We need an inline thermal gas mass flow meter for half-inch lines. The buyers run air, nitrogen, oxygen, argon or CO2 to welding cells, packing machines and lab benches, and can't tell what each one uses. One instrument has to cover 2 to 200 standard litres a minute. The gas is clean and dry, 0 to 50 °C, at up to 8 bar, and the meter must hold 12 bar for a minute. Some lines run barely above atmospheric, so don't lose more than 2 kPa at 200 L/min. A fitter should read flow and total at the meter and set units, gas, address and alarm limits there, without a laptop. Any key should work with 4 N or less.

It mates with G 1/2 male adaptors to ISO 228, with up to 14 mm of thread, in line with each other. Keep it within 120 mm along the pipe, 60 mm wide and 100 mm high. It often just hangs on the pipe, so 750 g at most. Other customers will use our existing bracket: four M4 screws from below on 40 x 25 mm, the 40 along the flow, going in 6 mm. One plug-in cable brings 24 V DC and takes away 4-20 mA, RS-485 and an alarm signal. It lives indoors in the dry, so IP20 will do.

Plan on 2,000 a year. We're a small instrument maker with our own machine shop, and assembly is by hand at a bench. We can take on one injection mould for the whole product, no more. A service man with hex keys should be able to clean the gas path and change the sensor without scrapping the rest.

---

**A hundred-to-one range in one pipe**

The hard case is 2 to 200 L/min with one sensor. A 13 mm passage has an area of 133 mm², so 200 L/min near atmospheric pressure runs at 25 m/s. Its Reynolds number is 25 x 0.013 / 1.5e-5 = 22,000; at 2 L/min it is 220. A heated chip in that passage would see laminar flow at one end of the range and turbulence at the other, with the change somewhere in between.

So the chip gets a small duct of its own. The duct is 4 mm wide and 1.3 mm high, and an estimated 0.9% of the gas goes through it. That is 5.8 m/s at full scale, and with a hydraulic diameter of 1.96 mm the Reynolds number is 760. In CO2 at the same speed it is about 1,400, still laminar.

**What drives the sample**

The main bore narrows from 26 to 13 mm over 13 mm. The pressure drop is 0.6 x (25.1² - 6.3²), or about 350 Pa in air. A 2.5 mm riser opens behind the flow screens, feeds the duct, and a second riser returns the gas through a 1.5 mm orifice into the throat.

The throat size is a balance. At 16 mm the drive falls to 140 Pa. At 10 mm the throat's dynamic head alone is 1,080 Pa in air and 1,650 Pa in CO2; with screens and adaptors added, the 2 kPa limit would be at risk. At 13 mm I count 380 Pa for the throat with no recovery, 210 for the inlet jet from a 15 mm adaptor, 140 for three screens and 110 for the outlet. That is about 0.85 kPa in air and 1.3 kPa in CO2.

The diffuser opens from 13 to 20 mm in 21.3 mm, or 9° a side. A gentle 3.5° would need 57 mm and make the meter about 138 mm long, over the limit. I accept the poorer recovery.

**Calming the inlet jet**

An adaptor delivers a narrow jet. Three 30-mesh stainless screens spread it across the 26 mm bore, with 4 mm spacers between them so that each wire's wake can fade. A wave spring takes up the stack's tolerance: 1.3 mm of compression at 50 N/mm gives 65 N, and 25 to 105 N if the gap is 0.8 mm off.

**Three blocks, because screens don't pass a half-inch thread**

The screens are 29.8 mm across and the core of a G 1/2 thread is under 19 mm. A one-piece body could never be loaded or cleaned. The body is therefore a 64 mm centre block with an identical 19 mm block at each end. This also opens both bores to the tools.

All three are 6061-T6, clear anodised. They weigh about 490 g together; in stainless steel they would weigh about 1.4 kg.

Each end block has a 29.9 mm spigot in the 30 mm bore. A 29 x 2 O-ring, stretched 3% over the spigot, sits in a seat 35 mm across and 1.5 mm deep. The blocks meet metal to metal, so the seat's depth sets the squeeze at about a quarter. At 12 bar the joint carries 962 mm² x 1.2 = 1,155 N, or 290 N for each of four M5 screws. That is 20 MPa in the thread section.

**Eight bar behind a circuit board**

The chip's signals must leave the pressure space. Pins through a potted hole would make the potting a pressure seal and tie the sensor to the body. Instead the chip hangs under a flat FR4 carrier, which closes the duct on a 22 x 2 O-ring. Its tracks run buried past the ring, so no hole pierces the board inside the seal.

A 0.5 mm stainless cover, as thick as the chip, forms the duct's roof, and epoxy fills the gap around the chip level. The pressure acts on a 26 mm circle: 425 N at 8 bar and 637 N at 12. A 2.5 mm stainless clamp backs the carrier over the whole seal. Taken as a beam over the 25 mm between screw pairs, it sees 637 x 25 / 8 = 1,990 N mm on a modulus of 32 mm³, or 62 MPa at proof. The screw pairs have different spacings, so the sensor can't go in backwards.

**A dry head on top**

The electronics sit outside the pressure, under a cover that rests on the end blocks. Milling the cover would need a slim cutter reaching 36 mm down into tight corners, besides the bosses and ribs. This is where the one mould goes: PC-ABS, 2 mm walls, 1° draft and one slide for the socket opening.

The cable needs two supply wires, one for current, two for RS-485 and one for the alarm. A six-way modular socket does it. It faces the outlet, well above the pipe.

**Reading it and setting it**

A square colour display shows through a 24 mm window. A foam pad, squeezed from 3 to 2.1 mm, holds it against a bezel. A 1 mm polycarbonate pane lies 1 mm above the display, so a finger bears on the cover.

Separate key caps would add pieces and gaps. One polycarbonate film covers the face, with four embossed keys over tactile switches. The film lies free over a shallow hollow around them. The switch takes 1.8 N and the film an estimated 1.5 N.

**Making 2,000 a year**

The centre body is sawn from bar, bored from both ends and milled. The end blocks are milled, with spigot and seal face cut in one set-up. Spacers are turned from tube. Clamp and duct cover are flat, so they are laser cut and tumbled. The overlay's keys are formed over a plate, then the film is routed. Pane and foam pad are cut with steel-rule dies. Boards are etched and reflowed. Screens, spring, O-rings, chip, display, switches, socket, standoffs and screws are bought.

**Order at the bench**

1. Solder the chip to the carrier, bond on the duct cover and fill the window with epoxy.
2. Load screens and spacers in turn into the inlet bore, then the spring.
3. Fit the O-rings and end blocks on a flat plate, since the screw clearance lets a block twist and the cover sits on both. Tighten crosswise.
4. Fit sensor ring, sensor and clamp, and test for leaks.
5. Plug the lead into the sensor and tape it to the clamp, fit standoffs and main board, and plug in the lead's other end.
6. Build up the cover with display board, pane and overlay.
7. Plug in the display lead, lower the cover, slide it 5 mm over the socket, drop it and fit four M3 screws.
8. Calibrate.

**Check against the brief**

- 2 to 200 L/min: to be tested. The sampled share falls at low flow; I estimate only 9 mm/s past the chip at 2 L/min near atmospheric pressure, and about 1 mm/s at 8 bar. Whether the chip's signal there stands clear of drift and of the heater's own convection must be worked out before release. Every meter needs its own calibration.
- 8 bar, and 12 bar for a minute: the clamp's 62 MPa at proof compares with a yield of about 205 MPa for 304. The end screws' stress depends on their preload, which must hold the joints shut against 290 N a screw; that and the torque are still to be worked out. To be tested on the bench.
- Loss under 2 kPa: estimated at 1.3 kPa in the worst gas, CO2, and about 1.4 kPa when it is at 50 °C; to be tested.
- Gases and 0 to 50 °C: materials chosen to suit; to be tested. Oxygen meters must be washed oil-free, and the FR4 and epoxy beside the heater need an ignition assessment for oxygen at 8 bar before any are sold for it.
- Reading and setting at the meter: display and four keys provided; firmware to be tested.
- Keys at 4 N or less: estimated at 3.3 N; to be tested.
- Ports: met, coaxial G 1/2 with 19 mm of thread for the adaptor's 14.
- Size: met, 102 x 50 x 85.4 mm within 120 x 60 x 100.
- Mass: met, 640 g against 750.
- Bracket: met, four M4 on 40 x 25 with 8.5 mm of thread for screws that go in 6.
- One cable, 24 V: six contacts serve all signals; the circuits are to be tested.
- IP20: met. The largest gap, under the socket, is 1.7 mm, and a 12.5 mm probe must stay out. It isn't splash-proof.
- One injection mould: met, only the head cover needs one.
- 2,000 a year, assembled by hand: not shown; machining and bench times are still to be worked out.
- Service with hex keys: met for screens and sensor. The cover must come off even to clean the screens, the main board must come off to reach the sensor, and a new sensor means a new calibration.

Two more limits go to the user: a filter upstream, and about five diameters of straight pipe before the inlet.

design.py (build123d, millimetres) builds the pieces and their assembly, and ends with product, the parts list, where each made piece names the folder of its shop programs. Its other words: bodies: what moves as one, the first standing still; joins: how the copies of a body hold; joints: a tree, each at 0 in the pose drawn; after: joints that move first; flexible: thin and springy; stops: copies that meet at the end of a range; order: each copy with the way it comes from, and how far; show: about six seconds of the product at work; along: threaded on before the wire is fixed; in_place: wound, tied or threaded where it sits; yearly: how many are made in a year; spec: the ratings, loads, sizes and flows of such a product; harnesses: wires and cables with their ends, holds and runs, cut to length.

FILE: design.py
"""Inline thermal gas mass flow meter: 2 to 200 L/min, 8 bar, G 1/2 ports. The gas flows along +x."""
from math import cos, radians, tan

from build123d import *


# Threads and holes
M3, M3_PITCH, M3_CLEAR, M3_THREAD, M3_DRILLED = 3, 0.5, 3.4, 8, 9  # taps go over three pitches past their screws
M4, M4_PITCH, M4_THREAD, M4_DRILLED = 4, 0.7, 8.5, 10
M5, M5_PITCH, M5_CLEAR, M5_THREAD, M5_DRILLED = 5, 0.8, 5.5, 15.5, 17.5  # depths
PORT_D, PORT_PITCH, PORT_MOUTH = 20.955, 1.814, 21.5  # G 1/2, ISO 228
DRILL_POINT, EDGE_BREAK = 140, 0.3

# End blocks
END_L, END_W, END_H, END_R, END_CHAMFER = 19, 50, 47, 1, 0.5
AXIS_Z = END_H / 2
BOLT_Y, BOLT_Z, CBORE_D, CBORE_DEPTH = 19, 17, 10, 6
BOLTS = [(y, z) for y in (-BOLT_Y, BOLT_Y) for z in (-BOLT_Z, BOLT_Z)]
SPIGOT_D, SPIGOT_L = 29.9, 4
CORD, GROOVE_DEPTH, GROOVE_W = 2, 1.5, 2.8  # the seals are squeezed by a quarter
JOINT_RING_D, GROOVE_D = 29, 35  # the ring is stretched 3% over the spigot, and stays on while the block is fitted

# Screen stack
SCREENS, SCREEN_D, SCREEN_T, MESH_PITCH, MESH_GAP = 3, 29.8, 0.5, 0.85, 0.6
SPACER_L, FLOW_D = 4, 26
STACK_GAP = 2  # a wave spring in this gap presses the stack with 65 N; 25 to 105 N if the gap is 0.8 off
WAVES, WAVE_W, WAVE_T, WAVE_SPLIT, WAVE_FREE, WAVE_BITE = 3, 2.4, 0.45, 1.5, 3.3, 0.1

# Centre body
BODY_L, BODY_W, BODY_H = 64, 49, 45.5
DECK = BODY_H - AXIS_Z
CHAMBER_D, CHAMBER_L = 30, SPIGOT_L + STACK_GAP + SCREENS * (SCREEN_T + SPACER_L)
NOZZLE_L, THROAT_D, THROAT_L, DIFFUSER_D = 13, 13, 6, 20
SHOULDER_X = CHAMBER_L - BODY_L / 2
THROAT_X = SHOULDER_X + NOZZLE_L
NOZZLE_DROP = (FLOW_D - THROAT_D) / 2
NOZZLE_R = (NOZZLE_L**2 + NOZZLE_DROP**2) / (4 * NOZZLE_DROP)
MOUNT_X, MOUNT_Y = 20, 12.5  # four M4 in the underside take a bracket's screws, 6 deep
MOUNTS = [(x, y) for x in (-MOUNT_X, MOUNT_X) for y in (-MOUNT_Y, MOUNT_Y)]
ARROW_Z, ARROW_DEPTH = -8.5, 0.3
HALF_ARROW = [(-18, 1.5), (11, 1.5), (9.5, 3.7)]
ARROW = [*[(x, ARROW_Z - z) for x, z in HALF_ARROW], (18, ARROW_Z), *[(x, ARROW_Z + z) for x, z in HALF_ARROW[::-1]]]

DUCT_L, DUCT_W, DUCT_H, RISER_D, ORIFICE_D, ORIFICE_L = 14, 4, 1.3, 2.5, 1.5, 2
SENSOR_X = SHOULDER_X + RISER_D + DUCT_L / 2
RISERS = [(SENSOR_X - DUCT_L / 2, 0), (SENSOR_X + DUCT_L / 2, 0)]
RISER_DEPTH = DECK - THROAT_D / 2 - ORIFICE_L
SENSOR_RING_D = 22
SEAT_D = SENSOR_RING_D + 2 * CORD

# Sensor
CLAMP_FROM, CLAMP_TO, CLAMP_T, CLAMP_R, CARRIER_TO = -15.5, 17.5, 2.5, 2, 26
CLAMP_HOLES = [(x, side * y) for x, y in ((-11.5, 11.5), (13.5, 9.5)) for side in (-1, 1)]  # unlike pairs: it fits one way round only
CHIP_W, CHIP_T, FAIRING_W, FAIRING_R = 2, 0.5, 3.4, 0.5
LID_D, LID_DROP, RELIEF_X, RELIEF_L, RELIEF_W = 19.4, CHIP_T + 0.1, 19.5, 6, 2.5
DUCT_DEPTH = CHIP_T + DUCT_H

# Head cover
HEAD_L, HEAD_W, HEAD_H, HEAD_R, DRAFT = 85.5, 38, 38, 0.8, 1
WALL, ROOM_CORNER_R, ROOM_R = 2, 1.2, 0.5
FOOT_T, FOOT_R, SKIRT_H, PLAY = 3, 2.5, 0.8, 0.2
LIP_T, LIP_H = 1.1, END_H - BODY_H - PLAY
SCALLOP_X, SCALLOP_Y, SCALLOP_R, CORNER_R = 35, 10.3, 4.5, 2
HEAD_SCREW_X, HEAD_SCREW_Y = 39.5, 13.5
HEAD_SCREWS = [(x, y) for x in (-HEAD_SCREW_X, HEAD_SCREW_X) for y in (-HEAD_SCREW_Y, HEAD_SCREW_Y)]
BOSS_X, BOSS_Y, BOSS_D, PILOT_D, PILOT_DEPTH, RIB_T, RIB_L = 28.5, 12.3, 4.6, 1.7, 5.6, 1.1, 5
BOSSES = [(x, y) for x in (-BOSS_X, BOSS_X) for y in (-BOSS_Y, BOSS_Y)]
TOP_Z = END_H + HEAD_H

# Face, display and keys
OVERLAY_L, OVERLAY_W, OVERLAY_R, OVERLAY_T = 58, 32, 3, 0.28  # 0.25 film with its adhesive
VIEW_X, VIEW_W, VIEW_R = -8, 24, 1
PANE_W, PANE_T, PANE_R = 28, 1, 1
TFT_X, TFT_L, TFT_W, TFT_T = VIEW_X - 1.5, 29.2, 26.2, 2.5  # outline
BEZEL_W, BEZEL_H, NEST_PITCH, NEST_L, NEST_LEAD = 30, 0.3, 14, 2, 15
TFT_Z = TOP_Z - WALL - BEZEL_H - TFT_T
TAIL_W, TAIL_L, TAIL_T, TAIL_SLACK = 9.5, 4.5, 0.15, 2
PAD_L, PAD_W, PAD_T, PAD_R = 18, 24, 3, 1  # squeezed by 29%
KEYPAD_X, KEYPAD_Y, KEY_PITCH_X, KEY_PITCH_Y = 17.25, 3.25, 10.5, 9.5
KEYS = [(KEYPAD_X + u * KEY_PITCH_X / 2, KEYPAD_Y + v * KEY_PITCH_Y / 2) for v in (1, -1) for u in (-1, 1)]
KEY_L, KEY_W, KEY_PROUD, KEY_FLANK = 7, 4.8, 0.4, 1.1
HOLLOW_L, HOLLOW_W, HOLLOW_R, HOLLOW_DEPTH = 19.5, 21.5, 2, 0.6  # the film lies free here, and adds 1.5 N to a key's 1.8
KEY_HOLE, KEY_PLAY, KEY_TRAVEL = 3.6, 0.05, 0.25
SWITCH_W, SWITCH_BODY, SWITCH_H, SWITCH_BORE, PLUNGER_D, PLUNGER_L = 4.5, 3, 7, 2.6, 2.5, 6
KEY_Z = TOP_Z + KEY_PROUD - OVERLAY_T - KEY_PLAY

# Boards
BOARD_T, BOARD_W, BOARD_R, TOP_BOARD_L, TOP_BOARD_HOLE, MAIN_HOLE = 1.6, 31, 1, 63, 2.4, 3.2
MAIN_FROM, MAIN_TO, TONGUE_TO, TONGUE_W, LINK_X = -27, 31, 40.2, 15.5, 19.5
POST_H, POST_FLATS, POST_STUD, POST_INSET = 15, 5.5, 6, 4
POSTS = [(x, side * (BOARD_W / 2 - POST_INSET)) for x in (MAIN_FROM + POST_INSET, MAIN_TO - POST_INSET) for side in (-1, 1)]
CLAMP_Z, MAIN_Z, SWITCH_Z = BODY_H + BOARD_T, BODY_H + POST_H, KEY_Z - SWITCH_H
TOP_BOARD_Z, BOSS_H = SWITCH_Z - BOARD_T, TOP_Z - WALL - SWITCH_Z

# Socket
JACK_X, JACK_L, JACK_W, JACK_H = 45, 18, 13.2, 13
JACK_PLAY = 0.4
SLIDE_ON = JACK_X - HEAD_L / 2 + WALL + JACK_PLAY + 2 * PLAY
JACK_Z = MAIN_Z + BOARD_T
JACK_MOUTH = [(9.9, 6.9, 7.8), (6.2, 1.6, 3.6), (4.1, 1.4, 2.2)]  # 6P6C, TIA-1096: wide, high, centre
JACK_DEPTH, PEG_BACK, PEG_PITCH, PEG_D = 13, 7.9, 10.16, 3.1

STANDING = (Align.CENTER, Align.CENTER, Align.MIN)
HANGING = (Align.CENTER, Align.CENTER, Align.MAX)


def drill_point(d):
    return d / 2 / tan(radians(DRILL_POINT / 2))


def tapped_hole(d, pitch, thread, drilled):
    """The room of a blind thread under z = 0, with its countersink and drill point."""
    core = (d - pitch) / 2
    with BuildPart(mode=Mode.PRIVATE) as hole:
        with BuildSketch(Plane.XZ):
            Polygon((0, 0), (0, -drilled - drill_point(d - pitch)), (core, -drilled), (core, -thread),
                    (d / 2, -thread), (d / 2, -EDGE_BREAK), (d / 2 + EDGE_BREAK, 0), align=None)
        revolve(axis=Axis.Z)
    return hole.part


def make_centre_body():
    inlet, outlet = -BODY_L / 2, BODY_L / 2
    with BuildPart() as body:
        with Locations((0, 0, DECK)):
            Box(BODY_L, BODY_W, BODY_H, align=HANGING)
        chamfer(body.edges().filter_by(Axis.X), EDGE_BREAK)
        # Joint ring seats, screen chamber, contraction, throat and diffuser
        with BuildSketch():
            with BuildLine():
                start, end = (SHOULDER_X, FLOW_D / 2), (THROAT_X, THROAT_D / 2)
                middle = (SHOULDER_X + NOZZLE_L / 2, (FLOW_D + THROAT_D) / 4)
                RadiusArc(start, middle, NOZZLE_R)
                RadiusArc(middle, end, -NOZZLE_R)
                mouth = [(GROOVE_DEPTH + EDGE_BREAK, CHAMBER_D / 2), (GROOVE_DEPTH, CHAMBER_D / 2 + EDGE_BREAK),
                         (GROOVE_DEPTH, GROOVE_D / 2), (0, GROOVE_D / 2), (0, 0)]
                Polyline(end, (THROAT_X + THROAT_L, THROAT_D / 2), (outlet - SPIGOT_L - PLAY, DIFFUSER_D / 2),
                         (outlet - SPIGOT_L - PLAY, CHAMBER_D / 2), *[(outlet - deep, r) for deep, r in mouth],
                         *[(inlet + deep, r) for deep, r in mouth[::-1]], (SHOULDER_X, CHAMBER_D / 2), start)
            make_face()
        revolve(axis=Axis.X, mode=Mode.SUBTRACT)
        # Bypass: up from behind the screens, along the duct and down through an orifice into the throat
        deck = Plane.XY.offset(DECK)
        with BuildSketch(deck), Locations((SENSOR_X, 0)):
            SlotCenterToCenter(DUCT_L, DUCT_W)
        extrude(amount=-DUCT_DEPTH, mode=Mode.SUBTRACT)
        with Locations(deck), Locations(*RISERS):
            Hole(RISER_D / 2, RISER_DEPTH)
        with Locations(deck), Locations(RISERS[1]):
            Hole(ORIFICE_D / 2, DECK)
            with Locations((0, 0, -RISER_DEPTH)):
                Cone(0, RISER_D / 2, drill_point(RISER_D), align=HANGING, mode=Mode.SUBTRACT)
        # Room for the channel cover and under the carrier's vias, the sensor's O-ring groove, and all threads
        with BuildSketch(deck), Locations((SENSOR_X, 0)):
            Circle(SENSOR_RING_D / 2)
            with Locations((RELIEF_X, 0)):
                SlotCenterToCenter(RELIEF_L, RELIEF_W, rotation=90)
        extrude(amount=-LID_DROP, mode=Mode.SUBTRACT)
        with BuildSketch(deck), Locations((SENSOR_X, 0)):
            Circle(SEAT_D / 2)
            Circle(SEAT_D / 2 - GROOVE_W, mode=Mode.SUBTRACT)
        extrude(amount=-GROOVE_DEPTH, mode=Mode.SUBTRACT)
        with Locations(deck), Locations(*POSTS, *[(SENSOR_X + x, y) for x, y in CLAMP_HOLES]):
            add(tapped_hole(M3, M3_PITCH, M3_THREAD, M3_DRILLED), mode=Mode.SUBTRACT)
        with Locations(*[Plane((x, y, -AXIS_Z), z_dir=(0, 0, -1)) for x, y in MOUNTS]):
            add(tapped_hole(M4, M4_PITCH, M4_THREAD, M4_DRILLED), mode=Mode.SUBTRACT)
        with Locations(*[Plane((x, y, z), z_dir=(x, 0, 0)) for x in (inlet, outlet) for y, z in BOLTS]):
            add(tapped_hole(M5, M5_PITCH, M5_THREAD, M5_DRILLED), mode=Mode.SUBTRACT)
        # Flow arrow, engraved as a vee groove
        corners = [Vector(x, -BODY_W / 2, z) for x, z in ARROW]
        for a, b in zip(corners, corners[1:] + corners[:1]):
            with BuildSketch(Plane(a, x_dir=(0, 1, 0), z_dir=b - a)):
                RegularPolygon(ARROW_DEPTH, 4)
            extrude(amount=(b - a).length, mode=Mode.SUBTRACT)
        with Locations(*corners):
            Cone(1.1 * ARROW_DEPTH, 0, 1.1 * ARROW_DEPTH, rotation=(-90, 0, 0), align=STANDING, mode=Mode.SUBTRACT)
    return body.part


def make_end_block():
    """The joint face lies at x = 0 and the port at x = END_L."""
    cone = (FLOW_D - PORT_D) / 2
    with BuildPart() as block:
        with BuildSketch(Plane.YZ):
            RectangleRounded(END_W, END_H, END_R)
        extrude(amount=END_L)
        chamfer(block.faces().filter_by(Axis.X).edges(), END_CHAMFER)
        # Spigot, which also carries the O-ring
        with BuildSketch(Plane.YZ):
            Circle(SPIGOT_D / 2)
        extrude(amount=-SPIGOT_L)
        chamfer(block.edges().sort_by(Axis.X)[0], EDGE_BREAK)
        # G 1/2 port, whose bonded washer seals on the end face
        with BuildSketch():
            Polygon((-SPIGOT_L, 0), (END_L, 0), (END_L, PORT_MOUTH / 2), (END_L - (PORT_MOUTH - PORT_D) / 2, PORT_D / 2),
                    (cone - SPIGOT_L, PORT_D / 2), (-SPIGOT_L, FLOW_D / 2), align=None)
        revolve(axis=Axis.X, mode=Mode.SUBTRACT)
        with Locations(Plane.YZ.offset(END_L)), Locations(*BOLTS):
            CounterBoreHole(M5_CLEAR / 2, CBORE_D / 2, CBORE_DEPTH)
        with Locations(*[(x - BODY_L / 2, y, END_H / 2) for x, y in HEAD_SCREWS if x > 0]):
            add(tapped_hole(M3, M3_PITCH, M3_THREAD, M3_DRILLED), mode=Mode.SUBTRACT)
    return block.part


def make_spacer():
    with BuildPart() as spacer:
        Cylinder(SCREEN_D / 2, SPACER_L, align=STANDING)
        Hole(FLOW_D / 2)
    return spacer.part


def make_channel_cover():
    """The roof of the duct. It is as thick as the chip, which lies flush in its window."""
    with BuildPart() as cover:
        with BuildSketch():
            Circle(LID_D / 2)
            RectangleRounded(FAIRING_W, FAIRING_W, FAIRING_R, mode=Mode.SUBTRACT)
        extrude(amount=CHIP_T)
    return cover.part


def make_chip_fairing():
    """Epoxy that seals the chip's contacts and fills the cover's window level."""
    with BuildPart() as fairing:
        with BuildSketch():
            RectangleRounded(FAIRING_W, FAIRING_W, FAIRING_R)
            Rectangle(CHIP_W, CHIP_W, mode=Mode.SUBTRACT)
        extrude(amount=CHIP_T)
    return fairing.part


def make_chip_carrier():
    """Shuts the bypass on its O-ring. The chip hangs under the origin."""
    with BuildPart() as carrier:
        with BuildSketch(), Locations((CLAMP_FROM, 0)):
            RectangleRounded(CARRIER_TO - CLAMP_FROM, BOARD_W, BOARD_R, align=(Align.MIN, Align.CENTER))
        extrude(amount=BOARD_T)
        with Locations(*CLAMP_HOLES):
            Hole(MAIN_HOLE / 2)
    return carrier.part


def make_sensor_clamp():
    """Backs the carrier over the whole seal, against 425 N at 8 bar."""
    with BuildPart() as clamp:
        with BuildSketch(), Locations((CLAMP_FROM, 0)):
            RectangleRounded(CLAMP_TO - CLAMP_FROM, BOARD_W, CLAMP_R, align=(Align.MIN, Align.CENTER))
        extrude(amount=CLAMP_T)
        with Locations(*CLAMP_HOLES):
            Hole(M3_CLEAR / 2)
    return clamp.part


def head_shape(room=False):
    """The scalloped, drafted head, or the room inside it."""
    inset, corner_r, top_r = (WALL, ROOM_CORNER_R, ROOM_R) if room else (0, CORNER_R, HEAD_R)
    with BuildPart(mode=Mode.PRIVATE) as shape:
        with BuildSketch() as plan:
            Rectangle(HEAD_L - 2 * inset, HEAD_W - 2 * inset)
            with GridLocations(2 * SCALLOP_X + HEAD_W, 2 * SCALLOP_Y + HEAD_W, 2, 2):
                RectangleRounded(HEAD_W + 2 * inset, HEAD_W + 2 * inset, SCALLOP_R + inset, mode=Mode.SUBTRACT)
            corners = [v for axis in (Axis.X, Axis.Y) for side in (0, -1) for v in plan.vertices().group_by(axis)[side]]
            fillet(corners, corner_r)
        extrude(amount=HEAD_H - inset, taper=DRAFT)
        fillet(shape.edges().group_by(Axis.Z)[-1], top_r)
    return shape.part


def socket_opening():
    """Deeper than the socket by the lip's height, as the cover slides on before it drops."""
    with BuildPart(Plane((SCALLOP_X, 0, JACK_Z + JACK_H + JACK_PLAY - END_H)), mode=Mode.PRIVATE) as opening:
        Box(HEAD_W, JACK_W + 2 * JACK_PLAY, JACK_H + LIP_H + 2 * JACK_PLAY, align=(Align.MIN, Align.CENTER, Align.MAX))
    return opening.part


def make_head_cover():
    roof = Plane((0, 0, HEAD_H - WALL), x_dir=(1, 0, 0), z_dir=(0, 0, -1))
    with BuildPart() as cover:
        with BuildSketch():
            RectangleRounded(HEAD_L, HEAD_W, FOOT_R)
        extrude(amount=FOOT_T, taper=DRAFT)
        add(head_shape())
        add(head_shape(room=True), mode=Mode.SUBTRACT)
        # Skirts between the end blocks
        with GridLocations(0, HEAD_W - WALL, 1, 2):
            Box(BODY_L - 2 * PLAY, WALL, SKIRT_H, align=HANGING)
        # Dust lips behind the seam
        with GridLocations(0, HEAD_W - 2 * WALL + LIP_T, 1, 2):
            Box(BODY_L - 2 * PLAY, LIP_T, LIP_H, align=HANGING)
        with Locations(*HEAD_SCREWS):
            Hole(M3_CLEAR / 2)
        # Bosses for the display board, ribbed to the side walls
        with BuildSketch(roof), Locations(*BOSSES):
            Circle(BOSS_D / 2)
        extrude(amount=BOSS_H, taper=DRAFT)
        with BuildSketch(roof), GridLocations(2 * BOSS_X, 2 * BOSS_Y + RIB_L, 2, 2):
            Rectangle(RIB_T, RIB_L)
        extrude(amount=BOSS_H - RIB_T, taper=DRAFT)
        with Locations(*[(x, y, SWITCH_Z - END_H) for x, y in BOSSES]):
            Cylinder(PILOT_D / 2, PILOT_DEPTH, align=STANDING, mode=Mode.SUBTRACT)
        # The display's rim bears on a bezel, and eight ribs with a lead-in centre it
        with BuildSketch(roof), Locations((VIEW_X, 0)):
            Rectangle(BEZEL_W, BEZEL_W)
        extrude(amount=BEZEL_H, taper=NEST_LEAD)
        with BuildSketch(roof), Locations((TFT_X, 0)):
            with GridLocations(0, NEST_PITCH, 1, 2):
                Rectangle(TFT_L + 2 * NEST_L, RIB_T)
            with GridLocations(NEST_PITCH, 0, 2, 1):
                Rectangle(RIB_T, TFT_W + 2 * NEST_L)
        extrude(amount=TFT_T, taper=DRAFT)
        for drop in (0, TFT_T):
            play = PLAY + 2 * drop * tan(radians(NEST_LEAD))
            with BuildSketch(roof.offset(BEZEL_H + drop)), Locations((TFT_X, 0)):
                Rectangle(TFT_L + play, TFT_W + play)
        loft(ruled=True, mode=Mode.SUBTRACT)
        # Recesses for overlay, pane and keys; openings for display, switches and socket
        top = Plane.XY.offset(HEAD_H)
        with BuildSketch(top):
            RectangleRounded(OVERLAY_L + PLAY, OVERLAY_W + PLAY, OVERLAY_R + PLAY / 2)
        extrude(amount=-OVERLAY_T, mode=Mode.SUBTRACT)
        with BuildSketch(top), Locations((VIEW_X, 0)):
            RectangleRounded(PANE_W + 2 * PLAY, PANE_W + 2 * PLAY, PANE_R)
        extrude(amount=-OVERLAY_T - PANE_T, mode=Mode.SUBTRACT)
        with BuildSketch(top), Locations((KEYPAD_X, KEYPAD_Y)):
            RectangleRounded(HOLLOW_L, HOLLOW_W, HOLLOW_R)
        extrude(amount=-OVERLAY_T - HOLLOW_DEPTH, mode=Mode.SUBTRACT)
        with BuildSketch(top):
            with Locations((VIEW_X, 0)):
                RectangleRounded(VIEW_W + 2 * PLAY, VIEW_W + 2 * PLAY, VIEW_R)
            with Locations(*KEYS):
                Circle(KEY_HOLE / 2)
        extrude(amount=-WALL - BEZEL_H, mode=Mode.SUBTRACT)
        add(socket_opening(), mode=Mode.SUBTRACT)
    return cover.part


def key_pillows():
    """The four embossed keys, standing on z = 0."""
    with BuildPart(mode=Mode.PRIVATE) as pillows:
        for key in KEYS:
            for rise, inset in ((0, 0), (KEY_PROUD, KEY_FLANK)):
                with BuildSketch(Plane.XY.offset(rise)), Locations(key):
                    Ellipse(KEY_L / 2 - inset, KEY_W / 2 - inset)
            loft()
    return pillows.part


def make_overlay():
    """Embossed film, stuck to the roof and to the pane's rim; its keys flex onto the switches."""
    pillows = key_pillows()
    with BuildPart() as overlay:
        with BuildSketch():
            RectangleRounded(OVERLAY_L, OVERLAY_W, OVERLAY_R)
            with Locations((VIEW_X, 0)):  # the pane shuts this window from below
                RectangleRounded(VIEW_W, VIEW_W, VIEW_R, mode=Mode.SUBTRACT)
        extrude(amount=OVERLAY_T)
        with Locations((0, 0, OVERLAY_T)):
            add(pillows)
        add(pillows, mode=Mode.SUBTRACT)
    return overlay.part


def make_window_pane():
    with BuildPart() as pane:
        with BuildSketch():
            RectangleRounded(PANE_W, PANE_W, PANE_R)
        extrude(amount=PANE_T)
    return pane.part


def make_display_pad():
    with BuildPart() as pad:
        with BuildSketch():
            RectangleRounded(PAD_L, PAD_W, PAD_R)
        extrude(amount=PAD_T)
    return pad.part


def make_main_board():
    with BuildPart() as board:
        with BuildSketch() as outline:
            with Locations((MAIN_FROM, 0)):
                Rectangle(MAIN_TO - MAIN_FROM, BOARD_W, align=(Align.MIN, Align.CENTER))
                Rectangle(TONGUE_TO - MAIN_FROM, TONGUE_W, align=(Align.MIN, Align.CENTER))
            fillet(outline.vertices(), BOARD_R)
            with Locations((JACK_X - PEG_BACK, 0)), GridLocations(0, PEG_PITCH, 1, 2):
                Circle((PEG_D + PLAY) / 2, mode=Mode.SUBTRACT)
        extrude(amount=BOARD_T)
        with Locations(*POSTS):
            Hole(MAIN_HOLE / 2)
    return board.part


def make_display_board():
    with BuildPart() as board:
        with BuildSketch():
            RectangleRounded(TOP_BOARD_L, BOARD_W, BOARD_R)
        extrude(amount=BOARD_T)
        with Locations(*BOSSES):
            Hole(TOP_BOARD_HOLE / 2)
    return board.part


# Bought parts
def make_screen():
    # 30 meshes an inch in a bound rim; the weave is a flat grid
    count = int(FLOW_D / MESH_PITCH)
    meshes = [p for p in GridLocations(MESH_PITCH, MESH_PITCH, count, count) if p.position.length < (FLOW_D - MESH_PITCH) / 2]
    with BuildPart() as screen:
        cloth = Face(Wire.make_circle(SCREEN_D / 2), [p * Wire.make_rect(MESH_GAP, MESH_GAP) for p in meshes])
        extrude(cloth, SCREEN_T, clean=False)
    return screen.part


def make_wave_spring():
    # A ring that is split at a crest, drawn WAVE_BITE into each of the faces that it presses
    swing = (STACK_GAP - WAVE_T) / 2 + WAVE_BITE
    with BuildPart() as spring:
        rims = [Edge.make_spline([Vector(r, 0, swing * cos(radians(WAVES * a)) - WAVE_T / 2).rotate(Axis.Z, a) for a in range(0, 360, 15)], periodic=True)
                for r in (SCREEN_D / 2, SCREEN_D / 2 - WAVE_W)]
        add(Solid.extrude(Face.make_surface_from_curves(*rims), (0, 0, WAVE_T)))
        Box(SCREEN_D, WAVE_SPLIT, WAVE_FREE, align=(Align.MIN, Align.CENTER, Align.CENTER), mode=Mode.SUBTRACT)
    return spring.part


def make_o_ring(bore):
    with BuildPart() as ring:
        Torus((bore + CORD) / 2, CORD / 2)
    return ring.part


def make_cap_screw(d, length, head, key):
    with BuildPart() as screw:
        Cylinder(head / 2, d, align=STANDING)
        fillet(screw.edges().sort_by(Axis.Z)[-1], d / 10)
        Cylinder(d / 2, length, align=HANGING)
        with BuildSketch(Plane.XY.offset(d)):
            RegularPolygon(key / 2, 6, major_radius=False)
        extrude(amount=-0.55 * d, mode=Mode.SUBTRACT)
    return screw.part


def make_tapping_screw(d=2.2, length=6.5, head=4.2, high=1.8):
    with BuildPart() as screw:
        Cylinder(head / 2, high, align=STANDING)
        fillet(screw.edges().sort_by(Axis.Z)[-1], d / 3)
        Cylinder(d / 2, length, align=HANGING)
        with Locations((0, 0, high)), PolarLocations(0, 2, angular_range=180):
            Box(d, d / 4, high / 2, align=HANGING, mode=Mode.SUBTRACT)
    return screw.part


def make_standoff():
    with BuildPart() as post:
        with BuildSketch():
            RegularPolygon(POST_FLATS / 2, 6, major_radius=False)
        extrude(amount=POST_H)
        Cylinder(M3 / 2, POST_STUD, align=HANGING)
        with Locations((0, 0, POST_H)):
            Hole(M3 / 2, M3_THREAD)
    return post.part


def make_flow_chip():
    with BuildPart() as chip:
        Box(CHIP_W, CHIP_W, CHIP_T, align=STANDING)
    return chip.part


def make_display():
    """The flex tail is soldered to the board, and the display is folded over it onto the pad in a slack loop."""
    foot = SWITCH_Z - TFT_Z
    loop = TFT_T / 2 - foot
    with BuildPart() as display:
        with BuildSketch(Plane.XZ.shift_origin((-TFT_L / 2, 0, foot))):
            with Locations((0, loop / 2)):
                SlotCenterToCenter(2 * TAIL_SLACK, loop)
                SlotCenterToCenter(2 * TAIL_SLACK, loop - 2 * TAIL_T, mode=Mode.SUBTRACT)
            split(bisect_by=Plane.YZ, keep=Keep.BOTTOM)
            Rectangle(TAIL_L, TAIL_T, align=Align.MIN)
        extrude(amount=TAIL_W / 2, both=True)
        Box(TFT_L, TFT_W, TFT_T, align=STANDING)
    return display.part


def make_key_switch():
    # Dome and solder legs are left out
    with BuildPart() as switch:
        Box(SWITCH_W, SWITCH_W, SWITCH_BODY, align=STANDING)
        with Locations((0, 0, SWITCH_H)):
            Hole(SWITCH_BORE / 2, PLUNGER_L + KEY_TRAVEL)
    return switch.part


def make_switch_plunger():
    with BuildPart() as plunger:
        Cylinder(PLUNGER_D / 2, PLUNGER_L, align=HANGING)
    return plunger.part


def make_socket():
    # The mouth lies at x = 0; contacts, latch shoulders and solder pins are left out
    with BuildPart() as jack:
        Box(JACK_L, JACK_W, JACK_H, align=(Align.MAX, Align.CENTER, Align.MIN))
        with BuildSketch(Plane.YZ):
            for wide, high, z in JACK_MOUTH:
                with Locations((0, z)):
                    Rectangle(wide, high)
        extrude(amount=-JACK_DEPTH, mode=Mode.SUBTRACT)
        with Locations((-PEG_BACK, 0)), GridLocations(0, PEG_PITCH, 1, 2):
            Cylinder(PEG_D / 2, 2 * BOARD_T, align=HANGING)
    return jack.part


if __name__ == "__main__":
    end_block, screen, spacer, joint_ring = make_end_block(), make_screen(), make_spacer(), make_o_ring(JOINT_RING_D)
    switch, plunger, standoff = make_key_switch(), make_switch_plunger(), make_standoff()
    end_screw, tapping_screw = make_cap_screw(M5, 25, 8.5, 4), make_tapping_screw()
    board_screw, cover_screw, clamp_screw = (make_cap_screw(M3, length, 5.5, 2.5) for length in (6, 8, 10))
    ends = [Location((0, 0, AXIS_Z), (0, 0, turn)) * Location((BODY_L / 2, 0, 0)) for turn in (180, 0)]
    stack = [Location((SHOULDER_X - k * (SCREEN_T + SPACER_L), 0, AXIS_Z), (0, -90, 0)) for k in range(SCREENS)]
    face_down = Location((SENSOR_X, 0, BODY_H), (180, 0, 0))
    assembly = Compound(children=[
        Location((0, 0, AXIS_Z)) * make_centre_body(),  # Centre body-1
        *[end * end_block for end in ends],  # End block
        *[end * Location((-GROOVE_DEPTH / 2, 0, 0), (0, 90, 0)) * joint_ring for end in ends],  # Joint O-ring
        *[end * Location((END_L - CBORE_DEPTH, y, z), (0, 90, 0)) * end_screw for end in ends for y, z in BOLTS],  # End screw
        *[place * screen for place in stack],  # Flow screen
        *[place * Location((0, 0, SCREEN_T)) * spacer for place in stack],  # Spacer
        ends[0] * Location((-SPIGOT_L - STACK_GAP / 2, 0, 0), (0, 90, 0)) * make_wave_spring(),  # Wave spring-1
        Location((SENSOR_X, 0, BODY_H - GROOVE_DEPTH / 2)) * make_o_ring(SENSOR_RING_D),  # Sensor O-ring-1
        Location((SENSOR_X, 0, BODY_H)) * make_chip_carrier(),  # Chip carrier-1
        face_down * make_flow_chip(),  # Flow chip-1
        face_down * make_channel_cover(),  # Channel cover-1
        face_down * make_chip_fairing(),  # Chip fairing-1
        Location((SENSOR_X, 0, CLAMP_Z)) * make_sensor_clamp(),  # Sensor clamp-1
        *[Location((SENSOR_X + x, y, CLAMP_Z + CLAMP_T)) * clamp_screw for x, y in CLAMP_HOLES],  # Clamp screw
        *[Location((x, y, BODY_H)) * standoff for x, y in POSTS],  # Standoff
        Location((0, 0, MAIN_Z)) * make_main_board(),  # Main board-1
        Location((JACK_X, 0, JACK_Z)) * make_socket(),  # Socket-1
        *[Location((x, y, JACK_Z)) * board_screw for x, y in POSTS],  # Board screw
        Location((0, 0, END_H)) * make_head_cover(),  # Head cover-1
        *[Location((x, y, END_H + FOOT_T)) * cover_screw for x, y in HEAD_SCREWS],  # Cover screw
        Location((0, 0, TOP_BOARD_Z)) * make_display_board(),  # Display board-1
        *[Location((x, y, TOP_BOARD_Z), (180, 0, 0)) * tapping_screw for x, y in BOSSES],  # Tapping screw
        Location((TFT_X, 0, SWITCH_Z)) * make_display_pad(),  # Display pad-1
        Location((TFT_X, 0, TFT_Z)) * make_display(),  # Display-1
        *[Location((x, y, SWITCH_Z)) * switch for x, y in KEYS],  # Key switch
        *[Location((x, y, KEY_Z)) * plunger for x, y in KEYS],  # Switch plunger
        Location((VIEW_X, 0, TOP_Z - OVERLAY_T - PANE_T)) * make_window_pane(),  # Window pane-1
        Location((0, 0, TOP_Z - OVERLAY_T)) * make_overlay(),  # Overlay-1
    ])


def copies(name, last=4, first=1):
    return [f"{name}-{n}" for n in range(first, last + 1)]


def put(names, way, travel):
    return {"put": [names] if isinstance(names, str) else names, "from": way, "travel": travel}


ABOVE, BELOW, INLET, OUTLET, FRONT = [0, 0, 1], [0, 0, -1], [-1, 0, 0], [1, 0, 0], [0, -1, 0]
KEY_NAMES = {1: "set key", 2: "up key", 3: "menu key", 4: "down key"}
SWITCH = "tactile switch 4.5 x 4.5 x 7 SMD, 1.8 N, 0.25 travel, dome return"
PORT_X = BODY_L / 2 + END_L
SENSOR_WIRES = {"HEAT": "red", "UP": "yellow", "GND": "black", "DOWN": "green", "AMB": "white"}
DISPLAY_WIRES = {"+3V3": "red", "GND": "black", "SCK": "yellow", "MOSI": "green", "DC": "blue", "CS": "white", "RES": "orange", "KEYS": "brown"}

product = {
    "name": "Thermal gas mass flow meter",
    "yearly": 2000,
    "pieces": {
        "Centre body": {"folder": "centre_body", "material": "aluminium 6061-T6", "finish": "aluminium"},
        "End block": {"folder": "end_block", "material": "aluminium 6061-T6", "finish": "aluminium",
                      "threads": [{"male": False, "d": PORT_D, "pitch": PORT_PITCH, "from": [END_L, 0, 0], "to": [0, 0, 0]}]},
        "Spacer": {"folder": "spacer", "material": "aluminium 6061-T6", "finish": "aluminium"},
        "Channel cover": {"folder": "channel_cover", "material": "stainless steel 304", "finish": "stainless steel"},
        "Chip carrier": {"folder": "chip_carrier", "material": "FR4", "finish": "green plastic"},
        "Chip fairing": {"folder": "chip_fairing", "material": "cast epoxy", "finish": "black plastic"},
        "Sensor clamp": {"folder": "sensor_clamp", "material": "stainless steel 304", "finish": "stainless steel"},
        "Main board": {"folder": "main_board", "material": "FR4", "finish": "green plastic"},
        "Display board": {"folder": "display_board", "material": "FR4", "finish": "green plastic"},
        "Head cover": {"folder": "head_cover", "material": "PC-ABS", "finish": "#a9b0b3 plastic"},
        "Window pane": {"folder": "window_pane", "material": "PC", "finish": "clear"},
        "Overlay": {"folder": "overlay", "material": "PC", "finish": "#666668 plastic"},
        "Display pad": {"folder": "display_pad", "material": "foam", "finish": "black foam"},
        "Flow screen": {"bought": "woven wire mesh filter disc, 30 mesh, bound rim, 29.8 x 0.5", "material": "stainless steel 316", "finish": "stainless steel", "grams": 1},
        "Flow chip": {"bought": "MEMS thermal flow sensor die 2 x 2, rear contacts, 15 mW; at 25 C heater 200 ohm, other resistors 2 kohm, 3000 ppm/K", "material": "silicon", "finish": "dark grey plastic", "grams": 0.01},
        "Display": {"bought": "1.3 inch TFT display 240 x 240 with cover glass, SPI, LED backlight, solder tail, 3.3 V 0.1 W", "material": "glass", "finish": "#15181a plastic", "grams": 3},
        "Key switch": {"bought": SWITCH, "finish": "black plastic", "grams": 0.15},
        "Switch plunger": {"bought": SWITCH, "finish": "black plastic", "grams": 0.02},
        "Socket": {"bought": "RJ12 6P6C modular jack, right angle, through-hole", "material": "PBT-GF30", "finish": "#e6e4da plastic", "grams": 3},
        "Standoff": {"bought": "hex standoff M3 x 15 male-female", "material": "brass C360", "finish": "nickel", "grams": 2.6,
                     "threads": [{"male": True, "d": M3, "pitch": M3_PITCH, "from": [0, 0, 0], "to": [0, 0, -POST_STUD]},
                                 {"male": False, "d": M3, "pitch": M3_PITCH, "from": [0, 0, POST_H], "to": [0, 0, POST_H - M3_THREAD]}]},
        "Joint O-ring": {"bought": f"ORING {JOINT_RING_D}x{CORD}", "material": "rubber FKM"},
        "Wave spring": {"bought": f"split wave spring washer for a {CHAMBER_D} bore, strip {WAVE_W} x {WAVE_T}, {WAVE_FREE} free, 50 N/mm", "material": "stainless spring steel 301",
                        "finish": "stainless steel", "grams": 0.7, "flexible": True},
        "Sensor O-ring": {"bought": f"ORING {SENSOR_RING_D}x{CORD}", "material": "rubber FKM"},
        **{name: {"bought": size, "material": "stainless steel 304", "finish": "stainless steel"} for name, size in {
            "End screw": "ISO4762 M5x25", "Cover screw": "ISO4762 M3x8", "Clamp screw": "ISO4762 M3x10",
            "Board screw": "ISO4762 M3x6", "Tapping screw": "TAPPING 2.2x6.5"}.items()},
    },
    "bodies": {"meter": ["Centre body-1"], **{name: [f"Switch plunger-{n}"] for n, name in KEY_NAMES.items()}},
    "joins": [
        ["Flow chip-1", "Chip carrier-1", "solder"], ["Channel cover-1", "Chip carrier-1", "glue"], ["Chip fairing-1", "Chip carrier-1", "glue"],
        ["Socket-1", "Main board-1", "solder"], ["Display-1", "Display board-1", "solder"],
        *[[name, "Display board-1", "solder"] for name in copies("Key switch")],
        ["Display pad-1", "Display board-1", "glue"],  # self-adhesive on this face only
        ["Overlay-1", "Head cover-1", "glue"], ["Overlay-1", "Window pane-1", "glue"],  # self-adhesive back, bare under the keys
    ],
    # A finger pushes each plunger through its embossed key; the film is not drawn flexing
    "joints": [{"name": name, "type": "slide", "on": "meter", "moves": name, "at": [*KEYS[n - 1], KEY_Z], "axis": BELOW, "range": [0, KEY_TRAVEL]}
               for n, name in KEY_NAMES.items()],
    "stops": [{"joint": name, "at": KEY_TRAVEL, "between": [f"Switch plunger-{n}", f"Key switch-{n}"]} for n, name in KEY_NAMES.items()],
    "order": [
        {"put": ["Centre body-1"]},
        *[put(f"{name}-{n + 1}", INLET, 25) for n in range(SCREENS) for name in ("Flow screen", "Spacer")],
        put("Wave spring-1", INLET, 15),
        {"group": "inlet", "steps": [{"put": ["End block-1"]}, put("Joint O-ring-1", OUTLET, 10)]},
        put("@inlet", INLET, 15), put(copies("End screw"), INLET, 35),
        {"group": "outlet", "steps": [{"put": ["End block-2"]}, put("Joint O-ring-2", INLET, 10)]},
        put("@outlet", OUTLET, 15), put(copies("End screw", 8, 5), OUTLET, 35),
        {"group": "sensor", "steps": [
            {"put": ["Chip carrier-1"]}, put("Flow chip-1", BELOW, 10), put("Channel cover-1", BELOW, 10), {"put": ["Chip fairing-1"], "in_place": "poured"}]},
        put("Sensor O-ring-1", ABOVE, 10), put("@sensor", ABOVE, 20), put("Sensor clamp-1", ABOVE, 20),
        put(copies("Clamp screw"), ABOVE, 25), put(copies("Standoff"), ABOVE, 25),
        {"group": "main", "steps": [{"put": ["Main board-1"]}, put("Socket-1", ABOVE, 15)]},
        put("@main", ABOVE, 20), put(copies("Board screw"), ABOVE, 25),
        {"group": "panel", "steps": [
            {"put": ["Display board-1"]}, put(copies("Key switch") + copies("Switch plunger"), ABOVE, 10),
            put("Display pad-1", ABOVE, 10), put("Display-1", ABOVE, 10)]},
        {"group": "head", "steps": [
            {"put": ["Head cover-1"]}, put("@panel", BELOW, 45),
            put(copies("Tapping screw"), BELOW, 45), put("Window pane-1", ABOVE, 10), put("Overlay-1", ABOVE, 10)]},
        {"put": ["@head"], "path": [[0, 0, LIP_H + PLAY], [SLIDE_ON, 0, 0], [0, 0, 45]]},
        put(copies("Cover screw"), ABOVE, 50),
    ],
    "harnesses": [
        {"name": "Sensor lead", "after": "Clamp screw-4",
         "ends": {"chip": {"board": "Chip carrier-1", "ref": "J1"}, "main": {"board": "Main board-1", "ref": "J2", "after": "Board screw-4"}},
         "holds": {"tape": {"by": "tape", "on": "Sensor clamp-1", "at": [SENSOR_X, 0, CLAMP_Z + CLAMP_T + 0.5], "along": INLET, "row": FRONT}},
         "runs": [{"via": ["chip", 28, [15, 0, MAIN_Z - 2], "tape", 37, [MAIN_FROM - 3, 0, MAIN_Z], "main"], "cover": "bonded"}],
         "wires": [[net, f"chip.{n}", f"main.{n}", f"AWG30 {colour}", 0.01] for n, (net, colour) in enumerate(SENSOR_WIRES.items(), 1)]},
        # Plugged and taped to the display board on the bench, and to the open main board last; being flat, it folds only toward the inlet
        {"name": "Display lead", "after": "Display-1",
         "ends": {"main": {"board": "Main board-1", "ref": "J3", "after": "Overlay-1"}, "panel": {"board": "Display board-1", "ref": "J1"}},
         "holds": {"tape": {"by": "tape", "on": "Display board-1", "at": [LINK_X - 15, 0, TOP_BOARD_Z - 0.5], "along": INLET, "row": FRONT}},
         "runs": [{"via": ["panel", 10, "tape", 90, [-15, 0, TOP_BOARD_Z - 1], [-27, 0, JACK_Z + 9], [-15, 0, JACK_Z + 4], "main"], "cover": "bonded"}],
         "wires": [[net, f"main.{n}", f"panel.{len(DISPLAY_WIRES) + 1 - n}", f"AWG30 {colour}", 0.03] for n, (net, colour) in enumerate(DISPLAY_WIRES.items(), 1)]},
    ],
    "show": [{"light": True, "seconds": 1.2},
             *[{"move": {name: to}, "seconds": 0.6} for name in KEY_NAMES.values() for to in (KEY_TRAVEL, 0)]],
    "spec": {
        "size": [2 * PORT_X, END_W, TOP_Z + KEY_PROUD], "grams": 640, "bar": 8, "range_c": [0, 50], "volts": 24, "watts": 1, "ip": 20,
        "mates": [["End block-1", "G1/2", [-PORT_X, 0, AXIS_Z], INLET], ["End block-2", "G1/2", [PORT_X, 0, AXIS_Z], OUTLET],
                  *[["Centre body-1", "M4", [x, y, 0], BELOW] for x, y in MOUNTS]],
        "meets": ["air", "N2", "O2", "Ar", "CO2"],
        "wetted": ["Centre body-1", *copies("End block", 2), *copies("Joint O-ring", 2), *copies("Flow screen", SCREENS), *copies("Spacer", SCREENS),
                   "Wave spring-1", "Sensor O-ring-1", "Channel cover-1", "Chip carrier-1", "Flow chip-1", "Chip fairing-1"],
        "flows": [{"of": "air", "bar": 8, "in": [2 - PORT_X, 0, AXIS_Z], "out": [PORT_X - 2, 0, AXIS_Z]}],
        "loads": [{"in": "Centre body-1", "bar": 8}],
        "work": [{"drive": name, "by": "finger", "out": name, "travel": KEY_TRAVEL, "newtons": 1.8} for name in KEY_NAMES.values()],
    },
}
